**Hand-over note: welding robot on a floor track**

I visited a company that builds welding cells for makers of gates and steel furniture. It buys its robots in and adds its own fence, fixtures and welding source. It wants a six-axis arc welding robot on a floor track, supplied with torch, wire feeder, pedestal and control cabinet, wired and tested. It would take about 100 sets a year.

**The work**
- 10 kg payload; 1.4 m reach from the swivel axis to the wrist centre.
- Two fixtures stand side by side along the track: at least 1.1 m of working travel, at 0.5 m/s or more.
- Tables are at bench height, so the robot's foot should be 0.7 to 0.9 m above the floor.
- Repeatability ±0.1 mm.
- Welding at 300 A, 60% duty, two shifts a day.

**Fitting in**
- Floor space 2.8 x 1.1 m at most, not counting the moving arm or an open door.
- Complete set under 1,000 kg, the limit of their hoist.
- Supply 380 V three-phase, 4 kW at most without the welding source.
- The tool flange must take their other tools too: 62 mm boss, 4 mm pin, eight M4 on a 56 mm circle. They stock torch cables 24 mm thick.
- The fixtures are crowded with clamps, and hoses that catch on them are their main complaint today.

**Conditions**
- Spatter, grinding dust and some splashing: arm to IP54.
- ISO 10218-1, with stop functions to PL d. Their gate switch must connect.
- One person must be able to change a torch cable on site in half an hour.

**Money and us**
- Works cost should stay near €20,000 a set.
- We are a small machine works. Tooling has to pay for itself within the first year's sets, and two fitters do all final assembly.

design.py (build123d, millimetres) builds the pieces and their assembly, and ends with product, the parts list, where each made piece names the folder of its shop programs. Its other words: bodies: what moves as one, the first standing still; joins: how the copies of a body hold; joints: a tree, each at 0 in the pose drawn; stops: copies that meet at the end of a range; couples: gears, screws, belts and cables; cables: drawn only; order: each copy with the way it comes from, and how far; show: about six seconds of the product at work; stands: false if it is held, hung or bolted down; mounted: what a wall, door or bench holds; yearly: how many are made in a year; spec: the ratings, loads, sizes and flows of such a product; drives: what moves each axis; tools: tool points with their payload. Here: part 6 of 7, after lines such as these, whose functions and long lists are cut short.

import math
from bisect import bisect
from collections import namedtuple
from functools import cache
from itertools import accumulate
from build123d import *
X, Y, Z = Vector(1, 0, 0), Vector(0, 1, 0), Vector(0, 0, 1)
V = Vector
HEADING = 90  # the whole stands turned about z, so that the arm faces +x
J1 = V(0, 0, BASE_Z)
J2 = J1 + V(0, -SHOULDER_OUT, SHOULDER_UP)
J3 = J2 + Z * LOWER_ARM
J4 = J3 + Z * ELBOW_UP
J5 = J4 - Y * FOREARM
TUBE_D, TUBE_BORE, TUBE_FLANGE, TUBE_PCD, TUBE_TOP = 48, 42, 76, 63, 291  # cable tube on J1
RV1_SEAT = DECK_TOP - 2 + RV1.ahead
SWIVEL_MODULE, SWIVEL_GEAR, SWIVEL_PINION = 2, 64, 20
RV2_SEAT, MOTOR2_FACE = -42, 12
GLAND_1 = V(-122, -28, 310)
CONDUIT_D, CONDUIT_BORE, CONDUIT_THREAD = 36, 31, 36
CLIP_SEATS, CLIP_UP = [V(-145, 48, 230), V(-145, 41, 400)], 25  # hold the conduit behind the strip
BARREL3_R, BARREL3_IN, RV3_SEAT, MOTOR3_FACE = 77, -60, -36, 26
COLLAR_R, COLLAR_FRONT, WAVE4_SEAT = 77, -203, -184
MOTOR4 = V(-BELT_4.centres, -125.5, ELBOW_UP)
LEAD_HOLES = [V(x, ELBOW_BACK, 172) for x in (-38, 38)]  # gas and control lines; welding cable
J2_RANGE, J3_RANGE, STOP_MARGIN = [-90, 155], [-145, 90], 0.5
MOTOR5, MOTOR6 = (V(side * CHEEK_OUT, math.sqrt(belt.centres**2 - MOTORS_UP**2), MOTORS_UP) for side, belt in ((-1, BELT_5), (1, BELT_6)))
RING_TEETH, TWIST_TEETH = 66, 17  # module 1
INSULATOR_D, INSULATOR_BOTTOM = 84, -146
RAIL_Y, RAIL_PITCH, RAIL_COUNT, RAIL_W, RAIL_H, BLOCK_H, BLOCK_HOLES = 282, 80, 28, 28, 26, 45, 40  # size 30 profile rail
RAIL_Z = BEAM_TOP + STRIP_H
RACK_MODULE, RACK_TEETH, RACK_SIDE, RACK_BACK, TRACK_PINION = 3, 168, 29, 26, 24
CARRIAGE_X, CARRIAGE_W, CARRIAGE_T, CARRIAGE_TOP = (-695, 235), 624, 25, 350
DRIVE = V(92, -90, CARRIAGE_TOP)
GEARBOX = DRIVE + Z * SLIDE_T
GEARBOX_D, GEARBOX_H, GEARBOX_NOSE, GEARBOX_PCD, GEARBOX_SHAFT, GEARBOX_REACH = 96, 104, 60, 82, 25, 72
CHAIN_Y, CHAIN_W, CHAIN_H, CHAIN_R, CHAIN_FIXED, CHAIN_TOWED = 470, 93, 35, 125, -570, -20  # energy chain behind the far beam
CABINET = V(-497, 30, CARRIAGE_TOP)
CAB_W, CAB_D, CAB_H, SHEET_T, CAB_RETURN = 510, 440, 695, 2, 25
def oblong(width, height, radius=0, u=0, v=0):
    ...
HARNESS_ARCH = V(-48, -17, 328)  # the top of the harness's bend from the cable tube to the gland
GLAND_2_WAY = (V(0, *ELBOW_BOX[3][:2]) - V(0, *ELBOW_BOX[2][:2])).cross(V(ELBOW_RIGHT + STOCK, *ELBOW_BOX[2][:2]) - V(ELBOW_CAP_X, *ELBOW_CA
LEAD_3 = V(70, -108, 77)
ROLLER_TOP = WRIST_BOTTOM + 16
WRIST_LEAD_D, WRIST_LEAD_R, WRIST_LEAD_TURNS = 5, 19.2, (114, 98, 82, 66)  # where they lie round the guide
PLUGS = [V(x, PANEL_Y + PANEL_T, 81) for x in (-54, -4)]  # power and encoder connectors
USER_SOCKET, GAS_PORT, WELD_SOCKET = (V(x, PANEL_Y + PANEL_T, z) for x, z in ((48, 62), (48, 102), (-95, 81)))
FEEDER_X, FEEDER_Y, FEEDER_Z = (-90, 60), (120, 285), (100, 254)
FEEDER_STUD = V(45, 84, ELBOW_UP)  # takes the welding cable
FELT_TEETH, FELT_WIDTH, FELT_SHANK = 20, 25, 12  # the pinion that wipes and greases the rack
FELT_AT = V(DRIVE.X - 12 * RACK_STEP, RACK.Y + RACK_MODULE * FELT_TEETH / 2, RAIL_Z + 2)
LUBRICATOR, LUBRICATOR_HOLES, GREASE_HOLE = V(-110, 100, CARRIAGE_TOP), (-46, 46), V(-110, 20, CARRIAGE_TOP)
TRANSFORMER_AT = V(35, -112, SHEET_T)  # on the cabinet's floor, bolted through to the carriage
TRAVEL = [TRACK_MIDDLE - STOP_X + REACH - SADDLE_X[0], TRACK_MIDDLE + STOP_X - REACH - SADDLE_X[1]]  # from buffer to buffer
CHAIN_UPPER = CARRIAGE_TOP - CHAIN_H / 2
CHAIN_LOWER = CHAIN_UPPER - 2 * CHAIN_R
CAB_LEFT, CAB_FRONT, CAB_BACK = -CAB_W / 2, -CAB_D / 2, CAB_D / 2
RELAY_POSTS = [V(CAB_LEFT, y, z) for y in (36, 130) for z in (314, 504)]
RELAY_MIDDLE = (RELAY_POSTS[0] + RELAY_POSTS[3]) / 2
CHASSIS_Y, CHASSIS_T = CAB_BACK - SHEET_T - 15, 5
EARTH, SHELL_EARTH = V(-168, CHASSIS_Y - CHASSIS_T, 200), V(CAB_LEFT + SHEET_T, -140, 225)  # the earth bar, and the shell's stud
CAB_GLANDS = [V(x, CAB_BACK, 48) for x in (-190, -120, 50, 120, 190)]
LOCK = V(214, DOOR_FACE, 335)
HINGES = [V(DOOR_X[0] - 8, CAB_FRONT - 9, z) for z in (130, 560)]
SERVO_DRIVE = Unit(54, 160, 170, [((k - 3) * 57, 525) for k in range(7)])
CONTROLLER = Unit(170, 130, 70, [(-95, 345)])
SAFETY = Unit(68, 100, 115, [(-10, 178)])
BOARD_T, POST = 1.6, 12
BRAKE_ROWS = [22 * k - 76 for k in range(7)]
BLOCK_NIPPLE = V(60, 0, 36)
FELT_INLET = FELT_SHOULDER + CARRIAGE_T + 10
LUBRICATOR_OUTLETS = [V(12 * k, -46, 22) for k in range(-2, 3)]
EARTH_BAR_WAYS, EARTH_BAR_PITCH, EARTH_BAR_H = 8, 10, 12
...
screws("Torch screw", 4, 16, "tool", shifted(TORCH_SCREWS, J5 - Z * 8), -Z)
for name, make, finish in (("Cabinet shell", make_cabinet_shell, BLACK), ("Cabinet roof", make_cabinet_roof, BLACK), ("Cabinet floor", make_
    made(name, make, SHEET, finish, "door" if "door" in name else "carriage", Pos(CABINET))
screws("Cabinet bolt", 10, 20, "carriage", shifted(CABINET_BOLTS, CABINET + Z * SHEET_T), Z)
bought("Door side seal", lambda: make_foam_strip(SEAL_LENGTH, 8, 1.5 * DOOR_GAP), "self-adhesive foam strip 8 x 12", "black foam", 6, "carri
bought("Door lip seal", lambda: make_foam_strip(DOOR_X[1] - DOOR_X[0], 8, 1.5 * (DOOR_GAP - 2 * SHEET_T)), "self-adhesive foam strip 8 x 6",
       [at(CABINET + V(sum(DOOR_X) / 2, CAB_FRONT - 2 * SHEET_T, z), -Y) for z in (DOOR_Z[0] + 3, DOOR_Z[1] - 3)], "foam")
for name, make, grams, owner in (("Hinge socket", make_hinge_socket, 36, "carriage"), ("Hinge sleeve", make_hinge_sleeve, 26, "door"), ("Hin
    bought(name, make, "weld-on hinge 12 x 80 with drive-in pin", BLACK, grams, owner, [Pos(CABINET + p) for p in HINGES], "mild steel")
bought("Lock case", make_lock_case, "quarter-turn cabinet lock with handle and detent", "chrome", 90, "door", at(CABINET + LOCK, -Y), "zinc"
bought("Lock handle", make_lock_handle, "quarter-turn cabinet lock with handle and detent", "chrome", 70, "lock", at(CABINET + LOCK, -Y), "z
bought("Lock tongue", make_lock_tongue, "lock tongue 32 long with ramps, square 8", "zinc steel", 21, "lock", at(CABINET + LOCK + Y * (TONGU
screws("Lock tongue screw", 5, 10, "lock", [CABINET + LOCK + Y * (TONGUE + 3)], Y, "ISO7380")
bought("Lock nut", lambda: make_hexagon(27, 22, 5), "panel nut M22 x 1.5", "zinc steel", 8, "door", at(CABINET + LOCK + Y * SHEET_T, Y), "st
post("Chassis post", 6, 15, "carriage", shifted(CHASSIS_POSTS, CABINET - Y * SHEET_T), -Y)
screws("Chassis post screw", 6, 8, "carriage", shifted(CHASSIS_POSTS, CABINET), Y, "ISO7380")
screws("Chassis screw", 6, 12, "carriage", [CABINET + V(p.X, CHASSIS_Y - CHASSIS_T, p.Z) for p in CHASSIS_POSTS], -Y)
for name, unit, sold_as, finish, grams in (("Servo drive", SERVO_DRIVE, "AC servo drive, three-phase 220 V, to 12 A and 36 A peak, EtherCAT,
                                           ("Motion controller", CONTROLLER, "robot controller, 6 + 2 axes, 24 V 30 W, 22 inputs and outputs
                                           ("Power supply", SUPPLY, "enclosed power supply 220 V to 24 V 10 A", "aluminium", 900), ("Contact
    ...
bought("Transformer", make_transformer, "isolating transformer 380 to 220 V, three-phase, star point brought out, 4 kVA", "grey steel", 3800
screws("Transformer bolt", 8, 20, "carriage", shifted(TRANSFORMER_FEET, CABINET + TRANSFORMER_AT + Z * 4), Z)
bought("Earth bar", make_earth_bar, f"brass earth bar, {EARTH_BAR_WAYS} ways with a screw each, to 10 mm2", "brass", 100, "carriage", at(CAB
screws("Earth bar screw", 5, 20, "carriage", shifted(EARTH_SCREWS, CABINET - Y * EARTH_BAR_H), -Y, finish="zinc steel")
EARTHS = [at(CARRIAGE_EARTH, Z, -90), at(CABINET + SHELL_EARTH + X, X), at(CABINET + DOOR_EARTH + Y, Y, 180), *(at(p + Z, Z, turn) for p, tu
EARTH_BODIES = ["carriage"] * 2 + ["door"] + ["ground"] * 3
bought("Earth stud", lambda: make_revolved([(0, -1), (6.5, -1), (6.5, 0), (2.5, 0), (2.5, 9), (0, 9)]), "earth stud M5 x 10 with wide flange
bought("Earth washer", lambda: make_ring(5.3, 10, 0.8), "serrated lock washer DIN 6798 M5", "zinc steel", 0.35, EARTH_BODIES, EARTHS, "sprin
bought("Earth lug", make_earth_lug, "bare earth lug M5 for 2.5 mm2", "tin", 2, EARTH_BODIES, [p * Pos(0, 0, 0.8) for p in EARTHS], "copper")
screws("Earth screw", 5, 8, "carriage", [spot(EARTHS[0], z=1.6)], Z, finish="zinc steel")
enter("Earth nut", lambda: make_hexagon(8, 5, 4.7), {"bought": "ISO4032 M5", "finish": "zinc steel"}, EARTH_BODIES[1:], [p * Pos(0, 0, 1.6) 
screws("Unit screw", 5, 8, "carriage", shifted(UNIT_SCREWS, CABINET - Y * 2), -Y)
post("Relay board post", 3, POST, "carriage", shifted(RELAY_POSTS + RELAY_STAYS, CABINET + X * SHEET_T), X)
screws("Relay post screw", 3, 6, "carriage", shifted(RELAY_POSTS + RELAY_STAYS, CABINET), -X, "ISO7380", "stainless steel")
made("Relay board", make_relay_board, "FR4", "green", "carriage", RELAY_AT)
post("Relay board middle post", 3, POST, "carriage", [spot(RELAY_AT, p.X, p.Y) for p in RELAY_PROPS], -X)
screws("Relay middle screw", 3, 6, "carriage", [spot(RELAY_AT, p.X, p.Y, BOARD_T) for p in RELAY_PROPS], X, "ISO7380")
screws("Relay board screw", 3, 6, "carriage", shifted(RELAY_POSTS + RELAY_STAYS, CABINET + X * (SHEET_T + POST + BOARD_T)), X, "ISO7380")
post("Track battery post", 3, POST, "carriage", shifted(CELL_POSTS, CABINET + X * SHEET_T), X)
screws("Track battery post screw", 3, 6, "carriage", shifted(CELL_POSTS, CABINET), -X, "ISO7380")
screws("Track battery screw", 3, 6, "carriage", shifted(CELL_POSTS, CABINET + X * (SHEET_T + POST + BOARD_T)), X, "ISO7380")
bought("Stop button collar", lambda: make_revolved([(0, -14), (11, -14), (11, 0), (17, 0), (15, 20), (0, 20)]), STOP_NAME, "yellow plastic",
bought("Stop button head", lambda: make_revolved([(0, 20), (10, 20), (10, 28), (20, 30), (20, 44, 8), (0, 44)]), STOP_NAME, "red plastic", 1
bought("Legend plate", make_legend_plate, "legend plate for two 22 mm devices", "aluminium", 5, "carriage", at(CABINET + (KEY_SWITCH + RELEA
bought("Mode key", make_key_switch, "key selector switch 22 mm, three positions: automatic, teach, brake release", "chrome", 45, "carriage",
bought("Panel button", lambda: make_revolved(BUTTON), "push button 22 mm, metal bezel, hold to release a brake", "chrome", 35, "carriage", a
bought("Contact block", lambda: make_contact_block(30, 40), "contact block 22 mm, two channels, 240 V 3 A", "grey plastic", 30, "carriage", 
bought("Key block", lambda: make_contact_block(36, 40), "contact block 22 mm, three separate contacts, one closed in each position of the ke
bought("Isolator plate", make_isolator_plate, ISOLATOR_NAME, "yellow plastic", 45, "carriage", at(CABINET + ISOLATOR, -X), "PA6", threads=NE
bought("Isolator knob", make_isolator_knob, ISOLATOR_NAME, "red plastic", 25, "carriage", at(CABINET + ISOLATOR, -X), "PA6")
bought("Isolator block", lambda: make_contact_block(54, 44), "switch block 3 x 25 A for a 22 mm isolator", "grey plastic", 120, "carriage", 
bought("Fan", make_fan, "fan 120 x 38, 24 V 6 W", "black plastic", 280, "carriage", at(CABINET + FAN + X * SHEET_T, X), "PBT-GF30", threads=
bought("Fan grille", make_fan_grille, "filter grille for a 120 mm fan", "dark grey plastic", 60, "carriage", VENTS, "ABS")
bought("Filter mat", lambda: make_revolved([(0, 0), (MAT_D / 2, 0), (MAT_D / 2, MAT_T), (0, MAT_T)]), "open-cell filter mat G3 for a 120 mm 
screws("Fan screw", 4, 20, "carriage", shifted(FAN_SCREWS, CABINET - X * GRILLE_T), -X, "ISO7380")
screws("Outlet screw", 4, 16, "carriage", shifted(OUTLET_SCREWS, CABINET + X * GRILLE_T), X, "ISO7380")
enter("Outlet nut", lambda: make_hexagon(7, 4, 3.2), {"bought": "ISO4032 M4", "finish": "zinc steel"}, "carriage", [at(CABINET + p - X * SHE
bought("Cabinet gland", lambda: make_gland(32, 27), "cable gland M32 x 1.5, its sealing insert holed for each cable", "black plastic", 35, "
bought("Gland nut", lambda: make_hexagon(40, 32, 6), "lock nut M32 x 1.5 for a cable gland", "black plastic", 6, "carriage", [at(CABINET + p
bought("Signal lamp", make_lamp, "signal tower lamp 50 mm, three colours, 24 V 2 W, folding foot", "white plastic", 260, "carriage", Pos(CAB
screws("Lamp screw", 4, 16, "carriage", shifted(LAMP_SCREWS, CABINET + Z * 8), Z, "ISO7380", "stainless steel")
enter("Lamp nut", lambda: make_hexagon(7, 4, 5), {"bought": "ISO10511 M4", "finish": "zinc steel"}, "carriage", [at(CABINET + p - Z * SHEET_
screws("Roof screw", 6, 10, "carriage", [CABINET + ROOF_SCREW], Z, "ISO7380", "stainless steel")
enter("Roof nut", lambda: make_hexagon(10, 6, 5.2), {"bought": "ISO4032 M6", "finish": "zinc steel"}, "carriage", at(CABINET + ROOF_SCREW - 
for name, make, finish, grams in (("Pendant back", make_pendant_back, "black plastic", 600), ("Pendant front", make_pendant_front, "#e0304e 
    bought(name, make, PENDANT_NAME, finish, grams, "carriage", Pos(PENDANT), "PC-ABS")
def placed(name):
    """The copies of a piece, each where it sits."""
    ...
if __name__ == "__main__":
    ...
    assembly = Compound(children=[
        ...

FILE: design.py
        *placed("Feeder bracket"),  # Feeder bracket
        *placed("Feeder bracket screw"),  # Feeder bracket screw
        *placed("Torch cable bush"),  # Torch cable bush
        *placed("Feeder lead bush"),  # Feeder lead bush
        *placed("Wire feeder"),  # Wire feeder
        *placed("Wire feeder fitting"),  # Wire feeder fitting
        *placed("Wire feeder inlet"),  # Wire feeder inlet
        *placed("Wire feeder stud"),  # Wire feeder stud
        *placed("Feeder washer"),  # Feeder washer
        *placed("Feeder screw"),  # Feeder screw
        *placed("Euro plug"),  # Euro plug
        *placed("Roll hub"),  # Roll hub
        *placed("Roll hub screw"),  # Roll hub screw
        *placed("Roll dowel"),  # Roll dowel
        *placed("Roll liner"),  # Roll liner
        *placed("Roll liner screw"),  # Roll liner screw
        *placed("Lead guide"),  # Lead guide
        *placed("Lead guide screw"),  # Lead guide screw
        *placed("Lead tie"),  # Lead tie
        *placed("Forearm"),  # Forearm
        *placed("Forearm screw"),  # Forearm screw
        *placed("Forearm dowel"),  # Forearm dowel
        *placed("Key hole plug"),  # Key hole plug
        *placed("Hatch gasket"),  # Hatch gasket
        *placed("Hatch"),  # Hatch
        *placed("Hatch screw"),  # Hatch screw
        *placed("J5 reducer case"),  # J5 reducer case
        *placed("J5 reducer bearing"),  # J5 reducer bearing
        *placed("J5 reducer seal"),  # J5 reducer seal
        *placed("J5 reducer output"),  # J5 reducer output
        *placed("J5 reducer input"),  # J5 reducer input
        *placed("J5 case screw"),  # J5 case screw
        *placed("J5 motor stator"),  # J5 motor stator
        *placed("J5 motor rotor"),  # J5 motor rotor
        *placed("J5 motor brake"),  # J5 motor brake
        *placed("J5 motor encoder"),  # J5 motor encoder
        *placed("J5 motor screw"),  # J5 motor screw
        *placed("J6 motor stator"),  # J6 motor stator
        *placed("J6 motor rotor"),  # J6 motor rotor
        *placed("J6 motor brake"),  # J6 motor brake
        *placed("J6 motor encoder"),  # J6 motor encoder
        *placed("J6 motor screw"),  # J6 motor screw
        *placed("Wrist motor plate"),  # Wrist motor plate
        *placed("J5 plate screw"),  # J5 plate screw
        *placed("J6 plate screw"),  # J6 plate screw
        *placed("J5 belt"),  # J5 belt
        *placed("J5 motor pulley"),  # J5 motor pulley
        *placed("J5 motor pulley set screw"),  # J5 motor pulley set screw
        *placed("J5 pulley"),  # J5 pulley
        *placed("J5 pulley screw"),  # J5 pulley screw
        *placed("J6 belt"),  # J6 belt
        *placed("J6 motor pulley"),  # J6 motor pulley
        *placed("J6 motor pulley set screw"),  # J6 motor pulley set screw
        *placed("J6 pulley"),  # J6 pulley
        *placed("J6 pulley set screw"),  # J6 pulley set screw
        *placed("Trunnion"),  # Trunnion
        *placed("Trunnion screw"),  # Trunnion screw
        *placed("Gearhead shim"),  # Gearhead shim
        *placed("J6 gearhead case"),  # J6 gearhead case
        *placed("J6 gearhead output"),  # J6 gearhead output
        *placed("J6 gearhead input"),  # J6 gearhead input
        *placed("J6 gearhead screw"),  # J6 gearhead screw
        *placed("Driving mitre gear"),  # Driving mitre gear
        *placed("Driving mitre pin"),  # Driving mitre pin
        *placed("Side gasket"),  # Side gasket
        *placed("Right cover"),  # Right cover
        *placed("Left cover"),  # Left cover
        *placed("Right cover screw"),  # Right cover screw
        *placed("Left cover screw"),  # Left cover screw
        *placed("Wrist body"),  # Wrist body
        *placed("J5 output screw"),  # J5 output screw
        *placed("J5 bearing inner ring"),  # J5 bearing inner ring
        *placed("J5 bearing outer ring"),  # J5 bearing outer ring
        *placed("Mitre room cap"),  # Mitre room cap
        *placed("Driven mitre gear"),  # Driven mitre gear
        *placed("Driven mitre pin"),  # Driven mitre pin
        *placed("Twist shaft"),  # Twist shaft
        *placed("Twist sleeve"),  # Twist sleeve
        *placed("Sleeve shim"),  # Sleeve shim
        *placed("Twist bearing inner ring"),  # Twist bearing inner ring
        *placed("Twist bearing outer ring"),  # Twist bearing outer ring
        *placed("Bearing spacer"),  # Bearing spacer
        *placed("Twist nut"),  # Twist nut
        *placed("Wrist grease plug"),  # Wrist grease plug
        *placed("Spacer screw"),  # Spacer screw
        *placed("Ring gear seal"),  # Ring gear seal
        *placed("Ring gear"),  # Ring gear
        *placed("J6 bearing inner ring"),  # J6 bearing inner ring
        *placed("J6 bearing outer ring"),  # J6 bearing outer ring
        *placed("Tool flange"),  # Tool flange
        *placed("Tool flange screw"),  # Tool flange screw
        *placed("Flange liner"),  # Flange liner
        *placed("Cap gasket"),  # Cap gasket
        *placed("Wrist cap"),  # Wrist cap
        *placed("Flange seal"),  # Flange seal
        *placed("Wrist cap screw"),  # Wrist cap screw
        *placed("Tool pin"),  # Tool pin
        *placed("Torch insulator"),  # Torch insulator
        *placed("Insulator screw"),  # Insulator screw
        *placed("Insulator insert"),  # Insulator insert
        *placed("Insulator pin"),  # Insulator pin
        *placed("Torch sensor"),  # Torch sensor
        *placed("Torch boot"),  # Torch boot
        *placed("Torch nut"),  # Torch nut
        *placed("Torch neck"),  # Torch neck
        *placed("Torch nozzle"),  # Torch nozzle
        *placed("Torch contact tip"),  # Torch contact tip
        *placed("Torch screw"),  # Torch screw
        *placed("Cabinet shell"),  # Cabinet shell
        *placed("Cabinet roof"),  # Cabinet roof
        *placed("Cabinet floor"),  # Cabinet floor
        *placed("Cabinet door"),  # Cabinet door
        *placed("Chassis plate"),  # Chassis plate
        *placed("Cabinet bolt"),  # Cabinet bolt
        *placed("Door side seal"),  # Door side seal
        *placed("Door lip seal"),  # Door lip seal
        *placed("Hinge socket"),  # Hinge socket
        *placed("Hinge sleeve"),  # Hinge sleeve
        *placed("Hinge pin"),  # Hinge pin
        *placed("Lock case"),  # Lock case
        *placed("Lock handle"),  # Lock handle
        *placed("Lock tongue"),  # Lock tongue
        *placed("Lock tongue screw"),  # Lock tongue screw
        *placed("Lock nut"),  # Lock nut
        *placed("Chassis post"),  # Chassis post
        *placed("Chassis post screw"),  # Chassis post screw
        *placed("Chassis screw"),  # Chassis screw
        *placed("Servo drive"),  # Servo drive
        *placed("Motion controller"),  # Motion controller
        *placed("Power supply"),  # Power supply
        *placed("Contactor"),  # Contactor
        *placed("Line filter"),  # Line filter
        *placed("Drive breaker"),  # Drive breaker
        *placed("Supply breaker"),  # Supply breaker
        *placed("Safety controller"),  # Safety controller
        *placed("Transformer"),  # Transformer
        *placed("Transformer bolt"),  # Transformer bolt
        *placed("Earth bar"),  # Earth bar
        *placed("Earth bar screw"),  # Earth bar screw
        *placed("Earth stud"),  # Earth stud
        *placed("Earth washer"),  # Earth washer
        *placed("Earth lug"),  # Earth lug
        *placed("Earth screw"),  # Earth screw
        *placed("Earth nut"),  # Earth nut
        *placed("Unit screw"),  # Unit screw
        *placed("Relay board post"),  # Relay board post
        *placed("Relay post screw"),  # Relay post screw
        *placed("Relay board"),  # Relay board
        *placed("Relay board middle post"),  # Relay board middle post
        *placed("Relay middle screw"),  # Relay middle screw
        *placed("Relay board screw"),  # Relay board screw
        *placed("Track battery post"),  # Track battery post
        *placed("Track battery post screw"),  # Track battery post screw
        *placed("Track battery screw"),  # Track battery screw
        *placed("Stop button collar"),  # Stop button collar
        *placed("Stop button head"),  # Stop button head
        *placed("Legend plate"),  # Legend plate
        *placed("Mode key"),  # Mode key
        *placed("Panel button"),  # Panel button
        *placed("Contact block"),  # Contact block
        *placed("Key block"),  # Key block
        *placed("Isolator plate"),  # Isolator plate
        *placed("Isolator knob"),  # Isolator knob
        *placed("Isolator block"),  # Isolator block
        *placed("Fan"),  # Fan
        *placed("Fan grille"),  # Fan grille
        *placed("Filter mat"),  # Filter mat
        *placed("Fan screw"),  # Fan screw
        *placed("Outlet screw"),  # Outlet screw
        *placed("Outlet nut"),  # Outlet nut
        *placed("Cabinet gland"),  # Cabinet gland
        *placed("Gland nut"),  # Gland nut
        *placed("Signal lamp"),  # Signal lamp
        *placed("Lamp screw"),  # Lamp screw
        *placed("Lamp nut"),  # Lamp nut
        *placed("Roof screw"),  # Roof screw
        *placed("Roof nut"),  # Roof nut
        *placed("Pendant back"),  # Pendant back
        *placed("Pendant front"),  # Pendant front
        *placed("Pendant face"),  # Pendant face
    ])


# ---------------------------------------------------------------- order of assembly


def world(v):
    """A point or direction as the whole stands."""
    return [round(c, 6) + 0 for c in V(v).rotate(Axis.Z, HEADING)]


def copies(*names):
    """All copies of the pieces named; a name with a number stands for itself."""
    return [c for name in names for c in ([f"{name}-{k + 1}" for k in range(len(PARTS[name].places))] if name in PARTS else [name])]


def put(names, way=None, travel=60, **words):
    names = copies(*([names] if isinstance(names, str) else names))
    return [{"put": names, **({"from": world(way), "travel": travel} if way else {}), **words}]


def along(names, *moves):
    return put(names, path=[world(m) for m in moves])


def drive_in(*names):
    """Screws, those that look the same way in one step."""
    steps = []
    for name in names:
        item = PARTS[name]
        for way in dict.fromkeys(tuple(round(v, 6) for v in w) for w in item.way):
            steps += put([c for c, w in zip(copies(name), item.way) if (w - V(way)).length < 1e-4], V(way), item.travel)
    return steps


def round_about(name, axis, moves):
    """A ring of screws on an axis through the wrist centre, with no straight way in; moves is given each one's offset from the axis."""
    offsets = [place.position - J5 for place in PARTS[name].places]
    return [step for c, p in zip(copies(name), offsets) for step in along(c, *moves(p - axis * p.dot(axis)))]


def group(name, *steps):
    return [{"group": name, "steps": sum(steps, [])}]


def parts_of(prefix):
    return [name for name in PARTS if name.startswith(prefix) and "screw" not in name and "pulley" not in name]


def motor(axis):
    return parts_of(f"{axis} motor")


def belted(axis, way, plate):
    """A motor with its plate and pulley, built aside."""
    return group(f"{axis} drive", put(motor(axis)), put(plate, way, 40), drive_in(f"{axis} motor screw"), put(f"{axis} motor pulley", way, 30), drive_in(f"{axis} motor pulley set screw"))


def each(name, numbers):
    return [f"{name}-{k}" for k in numbers]


def twist_bearing(k):
    return put([f"Twist bearing {side} ring-{k}" for side in ("inner", "outer")], Z, 70)


def buffered(axis):
    return [step for c, way in zip(copies(f"{axis} buffer"), PARTS[f"{axis} buffer screw"].way) for step in put(c, way, 20)] + drive_in(f"{axis} buffer screw")


def earthed(k):
    """The first earth point has a screw, the others a stud and a nut."""
    names = [f"Earth washer-{k}", f"Earth lug-{k}"]
    names = [f"Earth stud-{k - 1}", *names, f"Earth nut-{k - 1}"] if k > 1 else [*names, "Earth screw"]
    return [step for name in names for step in put(name, heading(EARTHS[k - 1], z=1), 40)]


TRACK_STEPS = [
    *put("Beam-1"), *put("Cross member", Y, 400), *put("Beam-2", Y, 200), *put("End plate-1", X), *put("End plate-2", -X),
    *put(each("Foot plate", (1, 3, 5)), -Y, 100), *put(each("Foot plate", (2, 4, 6)), Y, 100), *put(each("Foot gusset", (1, 3, 5)), -Y, 120), *put(each("Foot gusset", (2, 4, 6)), Y, 120),
    *put(["Rail strip", "Rack bed"], Z), *put("Tray arm", Y), *put("Levelling foot", -Z, 80), *put("Levelling nut", Z), *put("Centre cover", Z), *drive_in("Centre cover screw"), *put("Limit flag", Z), *drive_in("Flag screw"), *put("Rack", Z), *drive_in("Rack screw"), *put("Rack cover", Z), *drive_in("Rack cover screw"),
    *put("Rail", Z, 100), *drive_in("Rail screw"), *put(each("Guide block", (1, 2)), X, 1000), *put(each("Guide block", (3, 4)), X, 260), *put("Saddle", Z, 100), *drive_in("Saddle screw"),
    *put(each("Striker", (1, 2)), -X, 20), *put(each("Striker", (3, 4)), X, 20), *drive_in("Striker screw"),
    *(step for k, stop in enumerate(STOPS, 1) for step in group(f"stop {k}", put(f"Stop block-{k}"), put(f"Buffer-{k}", heading(stop, x=-1), 20)) + put(f"@stop {k}", Z, 100)), *drive_in("Stop screw"),
    *put("Side cover-1", -Y, 160), *put("Side cover-2", Y, 160), *drive_in("Side cover screw"), *put("Riser", Z),
    *group("carriage", put("Carriage plate"), put("Pinion guard", -Z, 20), drive_in("Guard screw"), group("gearbox", put(parts_of("Track gearbox")), put("Gearbox slide", -Z, 130), drive_in("Track gearbox screw")), put("@gearbox", Z, 140),
           put("Slide washer", Z, 20), drive_in("Slide screw"), put("Track pinion", -Z), drive_in("Track pinion set screw"), put(parts_of("Felt pinion"), -Z), group("switch", put("Limit switch"), put("Limit switch nut-1", Z, 30)), put("@switch", Z, 80), put("Limit switch nut-2", -Z)),
    *along("@carriage", Z * 1.5, Y * 14, Z * 150), *drive_in("Riser screw"), *put("Lubricator", Z), *drive_in("Lubricator screw"), *put("Jack block", Z), *drive_in("Jack block screw", "Mesh screw"), *put("Mesh nut", Y, 20), *put(motor("Track"), Z), *drive_in("Track motor screw"),
    *earthed(4), *earthed(5), *group("tray", put("Chain tray"), earthed(6), put("Tray edge trim", -X, 20)), *put("@tray", Z), *put("Chain end-1", Z), *drive_in("Tray screw"), *group("tow", put("Chain bracket"), put("Chain end-2", -Z, 20), drive_in("Tow screw")), *put("@tow", Z), *drive_in("Chain bracket screw"), *put("Gate station", Z, 20),
    *group("pedestal", put("Pedestal top"), put("Pedestal leg", -Z), *(put(each("Pedestal rail", (k, k + 4)), way, 80) for k, way in enumerate((-Y, X, Y, -X), 1)), put("Pedestal shoe", -Z),
           put(each("Pedestal gusset", (1, 3)), -Y, 80), put(each("Pedestal gusset", (2, 4)), Y, 80)),
    *put("@pedestal", Z, 320), *drive_in("Pedestal bolt"), *put("Base dowel", Z, 40)]
ARM_STEPS = [
    *group("swivel", put("Turret"), put("Cable tube seal", -Z, 70), group("J1 reducer", put(parts_of("J1 reducer")), put("Swivel gear", Z), drive_in("Swivel gear screw")), put("@J1 reducer", -Z, 80), drive_in("J1 case screw"),
           group("base", put("Base"), put("Stop pin", Z, 130), put("Stop sleeve", Z, 40)), put("@base", -Z, 120), drive_in("J1 output screw", "Swivel drain plug"), group("cable tube", put("Cable tube"), put("Cable tube bush-1", -Z, 20), put("Cable tube bush-2", Z, 20)), put("@cable tube", -Z, 320), drive_in("Cable tube screw"), put("Harness post", -Z, 20), put("Harness clamp", -Z, 20), drive_in("Harness clamp screw")),
    *put("@swivel", Z), *drive_in("Base bolt"),
    *group("J1 drive", put(motor("J1")), put("Swivel pinion", -Z), drive_in("Swivel pinion set screw")), *put("@J1 drive", Z, 130), *drive_in("J1 motor screw"), *put("Swivel grease plug", Z, 230),
    *put(parts_of("J2 reducer"), -X, 100), *drive_in("J2 case screw", "Grease plug"), *put(motor("J2"), X, 160), *drive_in("J2 motor screw"), *put("Conduit gland", -X, 20), *buffered("J2"), *put("Lower arm", -X), *put("J2 output washer", -X), *drive_in("J2 output screw"), *put("Conduit clip", -X, 80), *drive_in("Conduit clip screw"),
    *group("elbow", put("Elbow housing"), put("Lead bush", -Z, 20), put(parts_of("J3 reducer"), -X, 100), drive_in("J3 case screw"), put(motor("J3"), X), drive_in("J3 motor screw", "Elbow grease plug", "Accessory plug"), buffered("J3"),
           group("J4 reducer", put(parts_of("J4 reducer")), put("J4 pulley", Y, 30), drive_in("J4 pulley screw")), put("@J4 reducer", -Y, 100), drive_in("J4 case screw"),
           belted("J4", -Y, "Roll motor bracket"), along("@J4 drive", Y * -6.3, X * -110), drive_in("Roll bracket screw"),
           put("J4 belt", in_place="wound"), drive_in("Belt jack screw"), put("Belt shim", -Y, 30)),  # the endless belts are slipped over their pulleys before they are tensioned
    *put("@elbow", X), *put("J3 output washer", -X), *drive_in("J3 output screw", "Hub plug"),
    *group("forearm", put("Forearm"), group("hub", put("Roll hub"), put("Roll dowel", Y, 20), put("Forearm dowel", -Y, 20), put("Roll liner", -Y, 130), drive_in("Roll liner screw")), put("@hub", Y, 30), drive_in("Forearm screw"),
           group("wrist body", put("Wrist body"), drive_in("Wrist grease plug")), put("@wrist body", -Z, 120), put(parts_of("J5 reducer"), -X, 60), drive_in("J5 case screw", "J5 output screw"), put("Mitre room cap", -X, 10),
           group("twist", put("Twist shaft"), twist_bearing(1), twist_bearing(2), put("Bearing spacer", Z, 70), put("Twist sleeve", Z, 70), twist_bearing(3), twist_bearing(4), put("Twist nut", Z, 30)),
           put("Sleeve shim", -Z, 100), put("@twist", -Z, 100), along("Spacer screw", Y * 55, Z * -80), along("Driven mitre gear", Z * 12, X * 70), put("Driven mitre pin", X), put(parts_of("J5 bearing"), X, 40), put("Trunnion", X, 40), drive_in("Trunnion screw"),
           group("gearhead", put(parts_of("J6 gearhead")), put("Gearhead shim", -X, 40), put("Driving mitre gear", -X, 20), put("Driving mitre pin", heading(at(APEX, X, HALF_MITRE), x=1), 30), put("J6 pulley", X, 30), drive_in("J6 pulley set screw")),
           put("@gearhead", X), drive_in("J6 gearhead screw"), put("Ring gear seal", -Z),
           group("flange", put("Ring gear"), put(parts_of("J6 bearing"), -Z, 20), put("Tool flange", -Z, 20), drive_in("Tool flange screw")), put("@flange", -Z),
           group("cap", put("Wrist cap"), put("Flange seal", Z, 25), put("Cap gasket", Z, 10)), put("@cap", -Z, 40), drive_in("Wrist cap screw"), put("J5 pulley", -X, 20), drive_in("J5 pulley screw")),
    *put("@forearm", -Y, 130), *round_about("Roll hub screw", Y, lambda out: (Y * -34, -out, Y * -80, Z * -110)), *drive_in("Key hole plug"),
    *along("Lead guide", Y * -215, Z * -110), *round_about("Lead guide screw", Y, lambda out: (Y * -30, -out, Y * -70, Z * -110)), *put("Lead tie", in_place="tied"),
    *group("roll clamp", put("Roll lead post"), put("Roll lead clamp", X, 10), drive_in("Roll clamp screw")), *along("@roll clamp", X * 1, Y * 42, X * -130), *drive_in("Roll post screw"),
    *belted("J5", -X, "Wrist motor plate-1"), *put("@J5 drive", -X, 140), *belted("J6", X, "Wrist motor plate-2"), *put("@J6 drive", X, 140), *drive_in("J5 plate screw", "J6 plate screw"), *put(["J5 belt", "J6 belt"], in_place="wound"),
    *put("Hatch gasket", -Z), *put("Hatch", -Z), *drive_in("Hatch screw"),  # once the wrist motors are plugged in through it
    *put("Side gasket-1", -X), *put("Side gasket-2", X), *put("Right cover", -X), *put("Left cover", X), *drive_in("Right cover screw", "Left cover screw"),
    *group("connectors", put("Connector plate"), put(["Base connector", "Encoder connector", "User socket", "Gas port", "Welding socket"], Y, 40), drive_in("Base connector screw"), put(["Bulkhead nut", "Welding socket nut"], -Y, 30), put("Battery board post", -Y, 20), drive_in("Battery post screw"),
           put("Battery board-1", -Y, 20), drive_in("Battery board screw")),
    *put("Panel gasket", Y, 10), *put("@connectors", Y, 90), *drive_in("Connector plate screw"), *put("Swivel gasket", Z, 140), *put("Swivel motor cover", Z, 140), *put("Shoulder gasket", X, 100), *put("Shoulder motor cover", X, 100), *put("Arm strip", -X, 20), *put("Elbow gasket", -X, 20),
    *group("elbow cover", put("Elbow cover"), put("Conduit bend", GLAND_2_WAY, 20)), *put("@elbow cover", -X, 40), *drive_in("Swivel cover screw", "Shoulder cover screw", "Arm strip screw", "Elbow cover screw"),
    *put("Feeder bracket", Y), *drive_in("Feeder bracket screw"), *put(["Torch cable bush", "Feeder lead bush"], Y, 20), *group("feeder", put(parts_of("Wire feeder")), put("Euro plug", -Y, 20)), *put("@feeder", Y, 340), *put("Feeder washer", Z, 20), *drive_in("Feeder screw"),
    *put("Flange liner", -Z, 70), *put("Tool pin", -Z, 20), *put("Torch insulator", -Z, 20), *drive_in("Insulator screw"), *put(["Insulator insert", "Insulator pin"], -Z, 20),
    *put([n for n in parts_of("Torch") if n not in ("Torch insulator", "Torch cable bush")], -Z, 20), *round_about("Torch screw", Z, lambda out: (Z * -19, out * 2))]
CABINET_STEPS = [
    *group("cabinet", put("Cabinet floor"), put("Cabinet shell", Z), put("Cabinet roof", Z), put("Hinge socket", -X, 20), earthed(2), put("Cabinet gland", Y, 20), along("Gland nut", Y * -20, Z * 40), put("Chassis post", -Y, 20), drive_in("Chassis post screw"),
           put(["Relay board post", "Track battery post"], X, 80), drive_in("Relay post screw", "Track battery post screw"), put("Battery board-2", X, 80), put("Track battery screw", X, 80),
           group("relays", put("Relay board"), put("Relay board middle post", -X, 20), drive_in("Relay middle screw")), put("@relays", X, 80), put("Relay board screw", X, 80), put(parts_of("Stop button"), -X, 20), put(["Isolator plate", "Isolator knob"], -X, 20), put("Legend plate", -X, 20), put(["Mode key", "Panel button"], -X, 20),
           along(["Contact block", "Key block", "Isolator block"], X * 80, Z * -50), put("Fan", X, 80), *(put(f"{name}-{k}", way, 20) for k, way in ((1, -X), (2, X)) for name in ("Filter mat", "Fan grille")), drive_in("Fan screw", "Outlet screw"), put("Outlet nut", -X, 80),
           put("Signal lamp", Z, 20), drive_in("Lamp screw", "Roof screw"), put(["Lamp nut", "Roof nut"], -Z, 80),
           group("chassis", put("Chassis plate"), put(["Servo drive", "Motion controller", "Power supply", "Contactor", "Line filter", "Drive breaker", "Supply breaker", "Safety controller"], -Y), drive_in("Unit screw"),
                 put("Earth bar", -Y), drive_in("Earth bar screw")), put("@chassis", -Y, 460), drive_in("Chassis screw")),
    *put("@cabinet", -X, 300), *drive_in("Cabinet bolt"), *along("Transformer", Z * 40, Y * -300), *put("Transformer bolt", Z, 80), *earthed(1), *put("Door lip seal", -Y, 20), *put("Door side seal", -Y, 20),
    *group("door", put("Cabinet door"), put("Hinge sleeve", -X, 20), earthed(3), put(["Lock case", "Lock handle"], -Y, 40), put("Lock nut", Y, 30), put("Lock tongue", Y, 10), drive_in("Lock tongue screw")),
    *put("@door", turn={"at": world(CABINET + V(CAB_W / 2 - CAB_RETURN, CAB_FRONT + SHEET_T, 0)), "axis": world(Z), "angle": 2}, path=[world(X * -20), world(Y * -40)]), *along("Hinge pin", Z * 59, X * -20),
    *put(parts_of("Pendant"), Z, 20)]


def touching(a, b, kind, within):
    """Joins between the copies of two pieces that lie within a distance of each other."""
    return [[p, q, kind] for p, here in zip(copies(a), PARTS[a].places) for q, there in zip(copies(b), PARTS[b].places) if (here.position - there.position).length < within]


JOINS = [
    # MAG fillet welds
    *touching("Cross member", "Beam", "weld", 1e4), *touching("End plate", "Beam", "weld", 1e4), *touching("Foot gusset", "Foot plate", "weld", 100), *touching("Rail strip", "Beam", "weld", 200), ["Rack bed-1", "Beam-1", "weld"], *([arm, "Beam-2", "weld"] for arm in copies("Tray arm")),
    *([f"{name}-{k + 1}", f"Beam-{k % 2 + 1}", "weld"] for name in ("Foot plate", "Foot gusset") for k in range(len(FEET))),
    *touching("Pedestal leg", "Pedestal top", "weld", 1e4), *touching("Pedestal rail", "Pedestal leg", "weld", 300), *touching("Pedestal shoe", "Pedestal leg", "weld", 250), *touching("Pedestal gusset", "Pedestal leg", "weld", 250), *touching("Pedestal gusset", "Pedestal shoe", "weld", 60),
    # TIG seams of the cabinet
    ["Cabinet shell-1", "Cabinet floor-1", "weld"], ["Cabinet shell-1", "Cabinet roof-1", "weld"], *touching("Hinge socket", "Cabinet shell", "weld", 1e4), *touching("Hinge sleeve", "Cabinet door", "weld", 1e4),
    ["Earth stud-1", "Cabinet shell-1", "weld"], ["Earth stud-2", "Cabinet door-1", "weld"], ["Earth stud-3", "Tray arm-1", "weld"], ["Earth stud-4", "Tray arm-1", "weld"], ["Earth stud-5", "Chain tray-1", "weld"],
    *touching("Base dowel", "Pedestal top", "press", 1e4), *touching("Cable tube bush", "Cable tube", "press", 1e4),
    *([a + "-1", b + "-1", "press"] for a, b in (("Cable tube seal", "Turret"), ("Mitre room cap", "Wrist body"), ("Ring gear seal", "Wrist body"), ("Flange seal", "Wrist cap"),
                                                 ("Tool pin", "Tool flange"), ("Insulator pin", "Torch insulator"), ("Roll dowel", "Roll hub"), ("Forearm dowel", "Roll hub"))),
    # Retaining compound of medium strength, where a press would pinch a thin ring or split a thin hub
    ["Stop pin-1", "Base-1", "glue"], ["Stop sleeve-1", "Stop pin-1", "glue"], ["Driving mitre pin-1", "Driving mitre gear-1", "glue"], ["Driven mitre pin-1", "Twist shaft-1", "glue"],
    ["J5 bearing outer ring-1", "Wrist body-1", "glue"], ["J5 bearing inner ring-1", "Trunnion-1", "glue"], *([outer, "Twist sleeve-1", "glue"] for outer in copies("Twist bearing outer ring")),
    *touching("Door side seal", "Cabinet shell", "glue", 1e4), ["Door lip seal-1", "Cabinet floor-1", "glue"], ["Door lip seal-2", "Cabinet roof-1", "glue"],
    ["Lead bush-1", "Elbow housing-1", "snap"], *([bush, "Feeder bracket-1", "snap"] for bush in copies("Torch cable bush", "Feeder lead bush")),
    ["Lead tie-1", "Lead guide-1", "tie"], ["Tray edge trim-1", "Chain tray-1", "clamp"], ["Pendant back-1", "Cabinet roof-1", "rests"]]
# Screws in the arm and on the carriage go in with thread locker, and reducer, motor and cable tube flanges on liquid gasket; neither is listed as a join


# ---------------------------------------------------------------- axes

WAVE_4, WAVE_5, GEARHEAD_RATIO, GEARBOX_RATIO, RV1_RATIO, RV2_RATIO, RV3_RATIO = 50, 100, 5, 15, 32.54, 129, 126


def hinge(name, base, moves, point, axis, limits=None, **words):
    return {"name": name, "type": "hinge", "on": base, "moves": moves, "at": world(point), "axis": world(axis), **({"range": limits} if limits else {}), **words}


def spindle(name, base, point, axis):
    return hinge(name, base, name, point, axis)


def couple(follows, drive, follower, driver, **words):
    return {"follows": follows, "drive": drive, "between": [follower + "-1", driver + "-1"], **words}


def axis_drive(joint, axis, rated, peak, speed, **words):
    return {"joint": joint, "by": [f"{axis} motor stator-1", f"{axis} motor rotor-1"], "rated": rated, "peak": peak, "speed": speed, "brake": True, **words}


# Near the ends of J2 and J3 the torch can reach pedestal and turret; the controller's interference zones keep it off them.
JOINTS = [
    {"name": "track", "type": "slide", "on": "ground", "moves": "carriage", "at": world((0, -RAIL_Y, RAIL_Z + RAIL_H / 2)), "axis": world(X), "range": TRAVEL},
    hinge("J1", "carriage", "turret", J1 + Z * RV1_SEAT, Z, [-167, 167]), hinge("J2", "turret", "lower arm", J2 + X * RV2_SEAT, X, J2_RANGE), hinge("J3", "lower arm", "elbow", J3 + X * RV3_SEAT, X, J3_RANGE),
    hinge("J4", "elbow", "forearm", J4 + Y * WAVE4_SEAT, -Y, [-190, 190]), hinge("J5", "forearm", "wrist", J5, X, [-195, 40]), hinge("J6", "wrist", "tool", J5 + Z * ROLLER_TOP, -Z, [-210, 210]),
    spindle("Track pinion", "carriage", DRIVE, Z), spindle("Felt pinion", "carriage", FELT_AT + Z * FELT_WIDTH / 2, Z), spindle("Track rotor", "carriage", GEARBOX + Z * GEARBOX_H, Z), spindle("J1 input", "turret", J1 + Z * RV1_SEAT, Z), spindle("J1 rotor", "turret", MOTOR1, Z),
    spindle("J2 rotor", "turret", J2 + X * MOTOR2_FACE, X), spindle("J3 rotor", "elbow", J3 + X * MOTOR3_FACE, X), spindle("J4 input", "elbow", J4 + Y * WAVE4_SEAT, -Y), spindle("J4 rotor", "elbow", J3 + MOTOR4, -Y),
    spindle("J5 input", "forearm", WAVE5_AT, X), spindle("J5 rotor", "forearm", J5 + MOTOR5, X), spindle("J6 shaft", "wrist", APEX - Z * 50, -Z), spindle("J6 mitre", "wrist", GEARHEAD, X),
    spindle("J6 input", "forearm", GEARHEAD + X * 20, X), spindle("J6 rotor", "forearm", J5 + MOTOR6, X),
    hinge("lock", "door", "lock", CABINET + LOCK, Y, holds_by=["Lock case-1", "Lock handle-1"]),
    hinge("door", "carriage", "door", CABINET + HINGES[0], -Z, [0, 180], after={"lock": 90}, holds_by="hand")]
COUPLES = [
    couple("Track pinion", "track", "Track pinion", "Rack", ratio=-math.degrees(2 / (RACK_MODULE * TRACK_PINION))), couple("Track rotor", "Track pinion", "Track gearbox input", "Track gearbox output", ratio=GEARBOX_RATIO, unit=True),
    couple("Felt pinion", "track", "Felt pinion", "Rack", ratio=-math.degrees(2 / (RACK_MODULE * FELT_TEETH))),
    couple("J1 input", "J1", "J1 reducer input", "J1 reducer output", ratio=RV1_RATIO, unit=True), couple("J1 rotor", "J1 input", "Swivel pinion", "Swivel gear", ratio=-SWIVEL_GEAR / SWIVEL_PINION),
    couple("J2 rotor", "J2", "J2 reducer input", "J2 reducer output", ratio=RV2_RATIO, unit=True), couple("J3 rotor", "J3", "J3 reducer input", "J3 reducer output", ratio=-RV3_RATIO, unit=True),
    couple("J4 input", "J4", "J4 reducer input", "J4 reducer output", ratio=-WAVE_4, unit=True), couple("J4 rotor", "J4 input", "J4 motor pulley", "J4 pulley", belt="J4 belt-1"),
    couple("J5 input", "J5", "J5 reducer input", "J5 reducer output", ratio=-WAVE_5, unit=True), couple("J5 rotor", "J5 input", "J5 motor pulley", "J5 pulley", belt="J5 belt-1"),
    couple("J6 shaft", "J6", "Twist shaft", "Ring gear", ratio=-RING_TEETH / TWIST_TEETH), couple("J6 mitre", "J6 shaft", "Driving mitre gear", "Driven mitre gear", ratio=-1),
    couple("J6 input", "J6 mitre", "J6 gearhead input", "J6 gearhead output", ratio=GEARHEAD_RATIO, unit=True), couple("J6 rotor", "J6 input", "J6 motor pulley", "J6 pulley", belt="J6 belt-1")]
# Rated: motor torque x ratio x efficiency, or the reducer's rating where that is lower. Peak: what the controller allows the weakest gear, which for J6 is the mitre pair with its pins.
# J4: the motor gives 1.97 N m at the unit's input, of which its seals and grease take 0.85; the rest makes 36 N m.
# The 10 kg are carried within a wrist moment of 20 N m and an inertia of 0.6 kg m2 about J4 and J5, and 11 N m and 0.17 kg m2 about J6.
# The controller turns the track back 60 before each buffer and the limit switch stops it 50 before. Should both fail, 475 kg and the rotor's 180 at full speed, with the drive pushing, bring 190 J to two buffers of 115.
DRIVES = [axis_drive("track", "Track", 2900, 4400, 600), axis_drive("J1", "J1", 390, 1170, 169), axis_drive("J2", "J2", 784, 1960, 169), axis_drive("J3", "J3", 240, 612, 169),
          axis_drive("J4", "J4", 36, 108, 301), axis_drive("J5", "J5", 24, 54, 220), axis_drive("J6", "J6", 15, 24, 743, **{"with": "J5"})]


# ---------------------------------------------------------------- cables


def via(body, origin, *points):
    """Stations (x, y, z), or (x, y, z, direction), about origin on a body."""
    return [(body, origin + V(*p[:3]), p[3].normalized() if len(p) > 3 else None) for p in points]


def aimed(route):
    """Gives every station a direction, halfway between its two legs."""
    legs = [(b[1] - a[1]).normalized() for a, b in zip(route, route[1:])]
    return [(body, p, (before + after).normalized() if way is None else way) for (body, p, way), before, after in zip(route, legs[:1] + legs, legs + legs[-1:])]


def lane(route, radius, turn):
    """A route beside the middle of a bundle."""
    out, side = [], heading(at(route[0][1], aimed(route)[0][2], turn), x=1)
    for body, p, way in aimed(route):
        side = (side - way * side.dot(way)).normalized()
        out.append((body, p + side * radius, way))
    return out


def cable(d, route, finish="black rubber"):
    return {"d": d, "finish": finish, "through": [[body, world(p), world(way)] for body, p, way in aimed(route)]}


def terminal(unit, k, end, dx=0):
    """The station at the upper (1) or lower (-1) terminals of a unit in the cabinet."""
    x, z = unit.spots[k]
    return x + dx, CHASSIS_Y - CHASSIS_T - unit.depth, z + end * (unit.height / 2 - 14)


def wire(d, start, *points, finish="grey rubber"):
    return cable(d, via("carriage", CABINET, start, *points), finish)


def jumper(d, a, b, y=-10, finish="grey rubber"):
    """From one terminal forward to the plane y, and back into another."""
    return wire(d, (*a, -Y), (a[0], y + 12, a[2], -Y), ((a[0] + b[0]) / 2, y - 22, (a[2] + b[2]) / 2), (b[0], y + 12, b[2], Y), (*b, Y), finish=finish)


def out_of_cabinet(k):
    x, y, z = CAB_GLANDS[k]
    return via("carriage", CABINET, (x, 20, z + 22), (x, 90, z, Y), (x, y + 30, z, Y))


def trunk(plug):
    """Out of the cabinet to the hood of a base connector."""
    gland, hood = CAB_GLANDS[4 - plug] + CABINET, J1 + PLUGS[plug] + Y * 60
    return via("carriage", CABINET, (CAB_GLANDS[4 - plug].X, -10, 170, -Z)) + out_of_cabinet(4 - plug) + via("carriage", V(0, 0, 0), (gland.X + 50, 370, 500), (hood.X - 50, 390, 790), (hood.X, 335, hood.Z - 10), (*hood, -Y))


def arm_lead(axis, plug):
    x, y, z = terminal(SERVO_DRIVE, axis, -1, 24 * plug - 12)
    return via("carriage", CABINET, (x, y, z, -Y), (x, -14, z - 50, -Z)) + lane(trunk(plug), 7.5, 60 * axis)


def track_lead(dx):
    """Out of the cabinet and under the pedestal to the track motor's sockets."""
    return (via("carriage", CABINET, (CAB_GLANDS[2].X + dx / 2, -14, 150, -Z)) + lane(out_of_cabinet(2), 6, 90 - 7.5 * dx)
            + via("carriage", V(0, 0, 0), (-380, 345 + dx, 420), (-230, 300 + dx, 440), (-70, 200, 470 + dx), (dx, -40, 600), (DRIVE.X - 60, -165, 658 + dx), (DRIVE.X - 27, -140, 624 + dx / 2, X)))


CLAMPED = CLAMP_AT + clamp_centre(CLAMP_BORE) - J1
MOUTH, MOUTH_WAY = spot(BEND_PLACE, *(BEND_END + BEND_WAY * BEND_NUT)), heading(BEND_PLACE, *BEND_WAY)
# The conduit is a two-part, highly flexible polyurethane one. Its two loops are tight, under two diameters at the ends of J2 and J3, so it is a wear part, changed without drawing the harness.
CONDUIT = (via("turret", J1 + GLAND_1, (-27, 0, 0, -X), (-83, -6, 16), (-116, -21, 63)) + via("lower arm", J2, (-227, 76, -9), (-190, 52, 70), (-172, 46, 140), *((*(p - X * CLIP_UP), Z) for p in CLIP_SEATS), (-161, 27, 490, V(-3, -3, 19)), (-205, 21, 557, V(-16, -1, 12)))
           + via("elbow", J3, (-242, -5, 27, V(1, -3, 6)), (*MOUTH, -MOUTH_WAY)))
# From the cable tube down: the harness hangs into a loose turn round the base before it is clamped, so that J1 twists a free metre of it, by 167 degrees
TUBE_MOUTH = Z * (TUBE_TOP - 23)
BASE_LOOP = via("turret", J1, (*TUBE_MOUTH, -Z)) + via("carriage", J1, (0, 0, 140, -Z), (22, 21, 68), (84, 19, 35), (122, -22, 31), (114, -98, 43), (0, -141, 53), (-79, -72, 54), (-82, -12, 65), (-52, 45, 76), (*(CLAMPED - Y * 8), Y), (*(CLAMPED + Y * 5), Y))
HARNESS = (via("turret", J1, (*TUBE_MOUTH, Z), (-14, -4, 308, V(-13, -4, 15)), (*(HARNESS_ARCH + V(2, 2, -3)), V(-19, -7, 2)), (-78, -25, 319, V(-18, -4, -9)), (*(GLAND_1 + X * 11), -X)) + CONDUIT
           + via("elbow", J3, (*spot(BEND_PLACE, *BEND_END), -MOUTH_WAY), (*spot(BEND_PLACE, z=5), -GLAND_2_WAY), (*spot(BEND_PLACE, z=-11), -GLAND_2_WAY), (-135, -102, 135, V(13, -13, 7))))


def in_base(start, radius, turn, *points):
    """From the connector plate through clamp and loop to the top of the cable tube, at radius and turn from the welding cable in the middle."""
    return via("carriage", J1, (*start, -Y), *points) + [(body, p, -way) for body, p, way in lane(BASE_LOOP, radius, -turn)[::-1]]


def beside(d):
    """The radius at which a line fills the clamp."""
    return (CLAMP_BORE - d) / 2 - 0.2


def harness(k, d, start, *points):
    """One of the ten lines that go on round the welding cable, from the connector plate to the inside of the elbow."""
    return in_base(start, beside(d), 75 + 23.4 * k, *points) + lane(HARNESS, 10.5, 18 + 36 * k)[1:]


def through_back(side, dx=0):
    """Out of the elbow through a bush in the feeder's bracket."""
    x, y, z = LEAD_HOLES[side]
    return (x + dx, y - 18, z, Y), (x + dx, y + 12, z, Y)


def lug(k, sense):
    """The station at an earth lug; sense is 1 where the wire arrives."""
    return [(EARTH_BODIES[k], spot(EARTHS[k], 0, -21, 3.3), heading(EARTHS[k], y=sense))]

def winding(dx):
    """The station at a terminal of the transformer."""
    return TRANSFORMER_AT + V(dx, 0, TRANSFORMER_H)


def to_controller(dx, at_terminal, unit=CONTROLLER):
    """In through the second gland to the lower terminals of the motion or the safety controller."""
    x, (tx, ty, tz) = CAB_GLANDS[1].X + dx, terminal(unit, 0, -1, at_terminal)
    inside = [(-130 + dx, -10, 140, Z), (-130 + dx, 40, 270)] if unit == CONTROLLER else [(x + 30, 20, 80), (tx - 10, 30, tz - 10)]
    return via("carriage", CABINET, (x, CAB_BACK + 50, 48, -Y), (x, 90, 48, -Y), *inside, (tx, ty, tz, Y))


def in_chain(dy, start=CHAIN_FIXED - 100, end=CHAIN_TOWED - 70):
    """Along the tray, round the bend and back under the bracket, dy beside the chain's middle."""
    y, bend = CHAIN_Y + dy, 100
    return (via("ground", V(0, y, CHAIN_LOWER), (start, 0, 0, X), (bend, 0, 0, X))
            + via("carriage", V(0, y, CHAIN_UPPER), (bend + CHAIN_R, 0, -CHAIN_R, Z), (bend, 0, 0, -X), (end, 0, 0, -X)))


def to_block(k):
    """From the lubricator down through the carriage plate, and in under a side cover's edge."""
    nipple, inward = spot(BLOCK_PLACES[k], *BLOCK_NIPPLE), heading(BLOCK_PLACES[k], x=1)
    hole, side = GREASE_HOLE + V(*oblong(4.4, 4.4)[(0, 3, 1, 2)[k]]), math.copysign(1, nipple.Y)
    under = CARRIAGE_TOP - CARRIAGE_T - 22
    return (via("carriage", LUBRICATOR, (*LUBRICATOR_OUTLETS[k], -Y)) + via("carriage", hole, (0, 0, 0, -Z), (0, 0, -CARRIAGE_T, -Z), (-14 * inward.X, 14 * side, under - CARRIAGE_TOP))
            + via("carriage", V(0, 0, 0), (nipple.X + 60 * inward.X, 130 * side, under, Y * side), (nipple.X + 60 * inward.X, 220 * side, under - 6, Y * side), (*nipple, -inward)))


def earth_way(k, *points):
    """From a way of the earth bar, which faces the left wall."""
    start = EARTH + V(-5, -EARTH_BAR_H / 2, EARTH_WAYS[k])
    return via("carriage", CABINET, (*start, -X), (start.X - 18 - k, start.Y - 22, start.Z, -Y), *points)


def to_safety(dx, *points):
    """From inside the cabinet to the safety controller's upper terminals."""
    x, y, z = terminal(SAFETY, 0, 1, dx)
    return *points, (x, y - 45, z + 14), (x, y, z, Y)


COIL, COIL_TIE = (35, 48, 48, 40, 27, 29, 28, 24, 20), -117  # its radius at each quarter turn, from the clamp inward; where the tie lies


def wrist_lead(k, *points):
    """Through the clamp, round the coil, along the guide tube through J4, and up into the motor chamber."""
    y, turn = COIL_TIE + 20 + (WRIST_LEAD_D + 0.2) * k, WRIST_LEAD_TURNS[k]
    on_guide = lambda degrees, along: V(WRIST_LEAD_R, along, 0).rotate(Axis.Y, -degrees)
    clamped = spot(ROLL_CLAMP, *clamp_centre(ROLL_CLAMP_BORE)) + V(0, -3.5, 0).rotate(Axis.Z, (0, 90, -90, 180)[k])
    radii = [r for a, b in zip(COIL, COIL[1:]) for r in (a, (a + b) / 2)] + [COIL[-1]]
    coil = [tuple(V(-r, y, 0).rotate(Axis.Y, 45 * n)) for n, r in enumerate(radii)]
    off_coil, bend = on_guide(turn + 0.3 * (180 - turn), COIL_TIE + 0.7 * (y - COIL_TIE)), on_guide(turn, COIL_TIE)
    return (via("elbow", J3, (-104, -114 - 3 * k, 132 - 3 * k), (clamped.X - 26, clamped.Y - 4, 116), (*(clamped - Z * 6), Z), (*(clamped + Z * 6), Z)) + via("elbow", J4, *coil[:-3])
            + via("forearm", J4, *coil[-3:-1], (*coil[-1], Z), (*off_coil, V(off_coil.Z, -WRIST_LEAD_R, -off_coil.X)), (*bend, -Y), (*on_guide(turn, -236), -Y))
            + via("forearm", J5, (bend.X / 2, 345, 35.5 + 5 * (k % 2), -Y), (bend.X / 2, 328, 35.5 + 5 * (k % 2), -Y), *points))


INSIDE = [p - Y * 16 for p in PLUGS]
RELAY_X = CAB_LEFT + SHEET_T + POST + BOARD_T + 5
RELAY_TERMINALS = [(RELAY_X, RELAY_POSTS[0].Y - 2, z) for z in range(332, 490, 22)]


def relay_wire(k, *points, d=4):
    x, y, z = RELAY_TERMINALS[k]
    return wire(d, (x, y, z, -Y), (x + 14, y - 34, z), *points)


def brake_pair(k):
    """From its terminal at the back of the relay board to the front of the cabinet."""
    y, z = RELAY_POSTS[2].Y + 2, RELAY_MIDDLE.Z + BRAKE_ROWS[k]
    return via("carriage", CABINET, (RELAY_X, y, z, Y), (RELAY_X + 13, y + 16, z, X), (RELAY_X + 26, y, z, -Y), (-205, 10, 380 + 6 * k), (-40, -20, 310 + 3 * k))


MOTOR_CABLES = [
    *(cable(7 - 2 * plug, arm_lead(axis, plug), "black rubber") for axis in range(6) for plug in (0, 1)),
    *(cable(d, via("carriage", CABINET, (*terminal(SERVO_DRIVE, 6, -1, dx), -Y), (171 + dx, -24, 380, -Z)) + track_lead(dx)) for d, dx in ((8, -12), (5, 12))),
    *(cable(d, in_base(INSIDE[plug], beside(d), turn) + via("turret", J1, (*V(beside(d), 0, 296).rotate(Axis.Z, turn), Z), (side * 24, 17, 360, Z), (side * 24, 17, 415, Z), (side * 16, 31, 456))) for d, plug, turn, side in ((8, 0, 43, 1), (5, 1, 11, -1))),
    *(cable(d, in_base(INSIDE[plug], beside(d), turn) + via("turret", J1, (*V(beside(d), 0, 292).rotate(Axis.Z, turn), Z), (18 + dy, -30, 325), (48 + dy, -82, 340), (60 + dy, -112, 378), (105, -122 + dy, 386, X), (140, -122 + dy, 386, X), (165, -128, 398))) for d, plug, turn, dy in ((8, 0, -43, 0), (5, 1, -11, 7))),
    *(cable(d, harness(k, d, INSIDE[k]) + via("elbow", J3, (-104, -132 - 6 * k, 128), (-40, -136 - 6 * k, 108), (40 + dx, -126, 116), (LEAD_3.X + dx, LEAD_3.Y, 86, -Z), (LEAD_3.X + dx, LEAD_3.Y, 70, -Z), (88 + dx, -86, 44), (122 + dx, -44, 58), (146, 3 * dx - 14, 64), (150, 3 * dx, 38, -Z))) for k, d, dx in ((0, 6, -2.6), (1, 5, 3.1))),
    *(cable(5, harness(2 + k, 5, INSIDE[k]) + via("elbow", J3, (-126, -118, 168), (-134, -88 + 6 * k, 212), (-118, -46 + 6 * k, 246), (MOTOR4.X - 22 + 14 * k, -28, 252), (MOTOR4.X - 7 + 14 * k, -20, 229))) for k in (0, 1)),
    *(cable(WRIST_LEAD_D, harness(4 + k, WRIST_LEAD_D, INSIDE[k]) + wrist_lead(k, (20 + 6 * k, 279, 33, -Y))) for k in (0, 1)),
    *(cable(WRIST_LEAD_D, harness(6 + k, WRIST_LEAD_D, INSIDE[k]) + wrist_lead(2 + k, (28, 301, 44 + 6 * k), (50, 270, 48 + 6 * k, -Y), (24, 242, 42 + 6 * k, -X), (-6, 241, 36 + 6 * k), (-20 - 6 * k, 223, 33))) for k in (0, 1))]
PROCESS_CABLES = [
    cable(CONDUIT_D, CONDUIT), *(cable(CHAIN_H, in_chain(side * (CHAIN_W - CHAIN_H) / 2, CHAIN_FIXED + 30, CHAIN_TOWED + 30), "black plastic") for side in (-1, 1)),
    cable(15, in_chain(-28) + via("carriage", V(0, 0, 0), (-190, 442, 430, Z), (-150, 440, 780)) + via("carriage", J1, (*(WELD_SOCKET + Y * 80), -Y))),  # welding cable, to the base
    cable(15, in_base(WELD_SOCKET - Y * 30, 0, 0, (-69, 147, 80, V(17, -12, 0))) + HARNESS[1:] + via("elbow", J3, (-104, -121, 138), (-40, -122, 119), (7, -95, 126), (34, -52, 160), *through_back(1))
          + via("elbow", J3, (44, 69, 138, V(4, 9, -18)), (69, 151, 84, V(1, 5, 1)), (83, 199, 140, Z), (81, 163, 198, V(-3, -18, 8)), (*(FEEDER_STUD + V(18, 6, 0)), -Y))),  # and on to the feeder, with a loop that lets it slide
    cable(9, in_chain(16) + via("carriage", V(0, 0, 0), (-160, 486, 430, Z), (-30, 420, 760)) + via("carriage", J1, (USER_SOCKET.X, 300, USER_SOCKET.Z, -Y), (*(USER_SOCKET + Y * 16), -Y))),  # from the welding source's feed drive
    cable(4, via("carriage", J1, (*(USER_SOCKET + Y * 16), Y), (36, 310, 40)) + via("carriage", V(0, 0, 0), (-70, 372, 700), (-500, 380, 450)) + to_controller(7, 0, SAFETY)),  # the collision switch's cores
    cable(6, in_chain(34) + via("carriage", V(0, 0, 0), (-200, 490, 400), (-540, 400, 420)) + to_controller(-7, 60)),  # arc start and set values, to the welding source
    cable(8, via("ground", GATE_STATION, (85, 0, 20, X), (400, -40, 4, X)) + in_chain(26) + via("carriage", V(0, 0, 0), (-200, 480, 384), (-530, 390, 404)) + to_controller(0, -20, SAFETY)),  # gate station
    cable(5, via("carriage", SWITCH_FACE, (0, 0, SWITCH_LENGTH, Z), (-70, 70, 140), (-230, 180, 130), (-500, 235, 130)) + to_controller(3, 20, SAFETY)),  # limit switch
    # The torch cable is 745 long. With the wrist straight its ends are 717 apart and it sags under the arch; as the wrist bends, the rest goes into a bow between the cheeks.
    cable(24, via("elbow", J4, (0, EURO_END, 0, -Y)) + via("forearm", J5, (0, 385, 0, -Y), (0, 287, -25), (0, 220, -20), (0, 121, 40), (0, 60, 40)) + via("wrist", J5, (0, 16, 6), (0, 0, -56, -Z)) + via("tool", J5, (0, 0, INSULATOR_BOTTOM + 4, -Z))),
    cable(6, harness(8, 6, GAS_PORT - Y * 14, (26, 188, 98, -X), (-4, 156, 88)) + via("elbow", J3, (-108, -112, 122), (-78, -90, 116), (-48, -54, 146), *through_back(0, -2.7), (-46, 52, 140), (-62, 110, 50), (-80, 210, 20), (-82, 275, 50), (*(FEEDER_INLET + V(0, 11, -26)), Z)), "light grey rubber"),
    cable(6, via("elbow", J3, (-66, FEEDER_Y[0], 240, -Y), (-104, 84, 218), (-112, 70, 160), (-96, 76, 134), (-79, 84, 150), (*(FEEDER_GAS + V(-34, 0, -23)), Z)), "light grey rubber"),  # from the valve to the torch socket
    cable(5, harness(9, 5, USER_SOCKET - Y * 14, (26, 188, 64, -X), (-4, 156, 68)) + via("elbow", J3, (-108, -116, 116), (-74, -92, 110), (-41, -54, 144), *through_back(0, 3.2), (-60, 42, 162), (-96, 58, 130), (-92, 100, 66), (-66, 142, 52), (*FEEDER_CONTROL, Z))),
    cable(4, via("tool", J5, (*(SWITCH_WAY * 35 - Z * 196), SWITCH_WAY), tuple(SWITCH_WAY * 66 - Z * 222), tuple(SWITCH_WAY * 52 - Z * 262), (*(SWITCH_WAY * 15.5 - Z * 262), -SWITCH_WAY))),  # collision switch, into the torch cable
    # Grease lines, clipped to the carriage plate: one to the felt pinion, and one under the plate to each guide block
    cable(4, via("carriage", LUBRICATOR, (*LUBRICATOR_OUTLETS[4], -Y)) + via("carriage", FELT_AT, (-30, 50, FELT_INLET + 30), (0, 0, FELT_INLET, -Z)), "white plastic"),
    *(cable(4, to_block(k), "white plastic") for k in range(len(BLOCKS))),
    cable(7, via("carriage", PENDANT, (-100, -93, 50, -Y), (-114, -148, 10), (-113, -152, -130), (-89, -152, -276), (-58, -152, -410), (-60, -162, -543), (-80, -200, -662), (-196, -208, -686), (-268, -150, -708), (-288, 0, -715), (-288, 200, -712), (-262, 390, -675),
                 (-160, 420, -647), (CAB_GLANDS[1].X - 15, 355, -647, -Y)) + to_controller(0, -35)[1:])]  # pendant
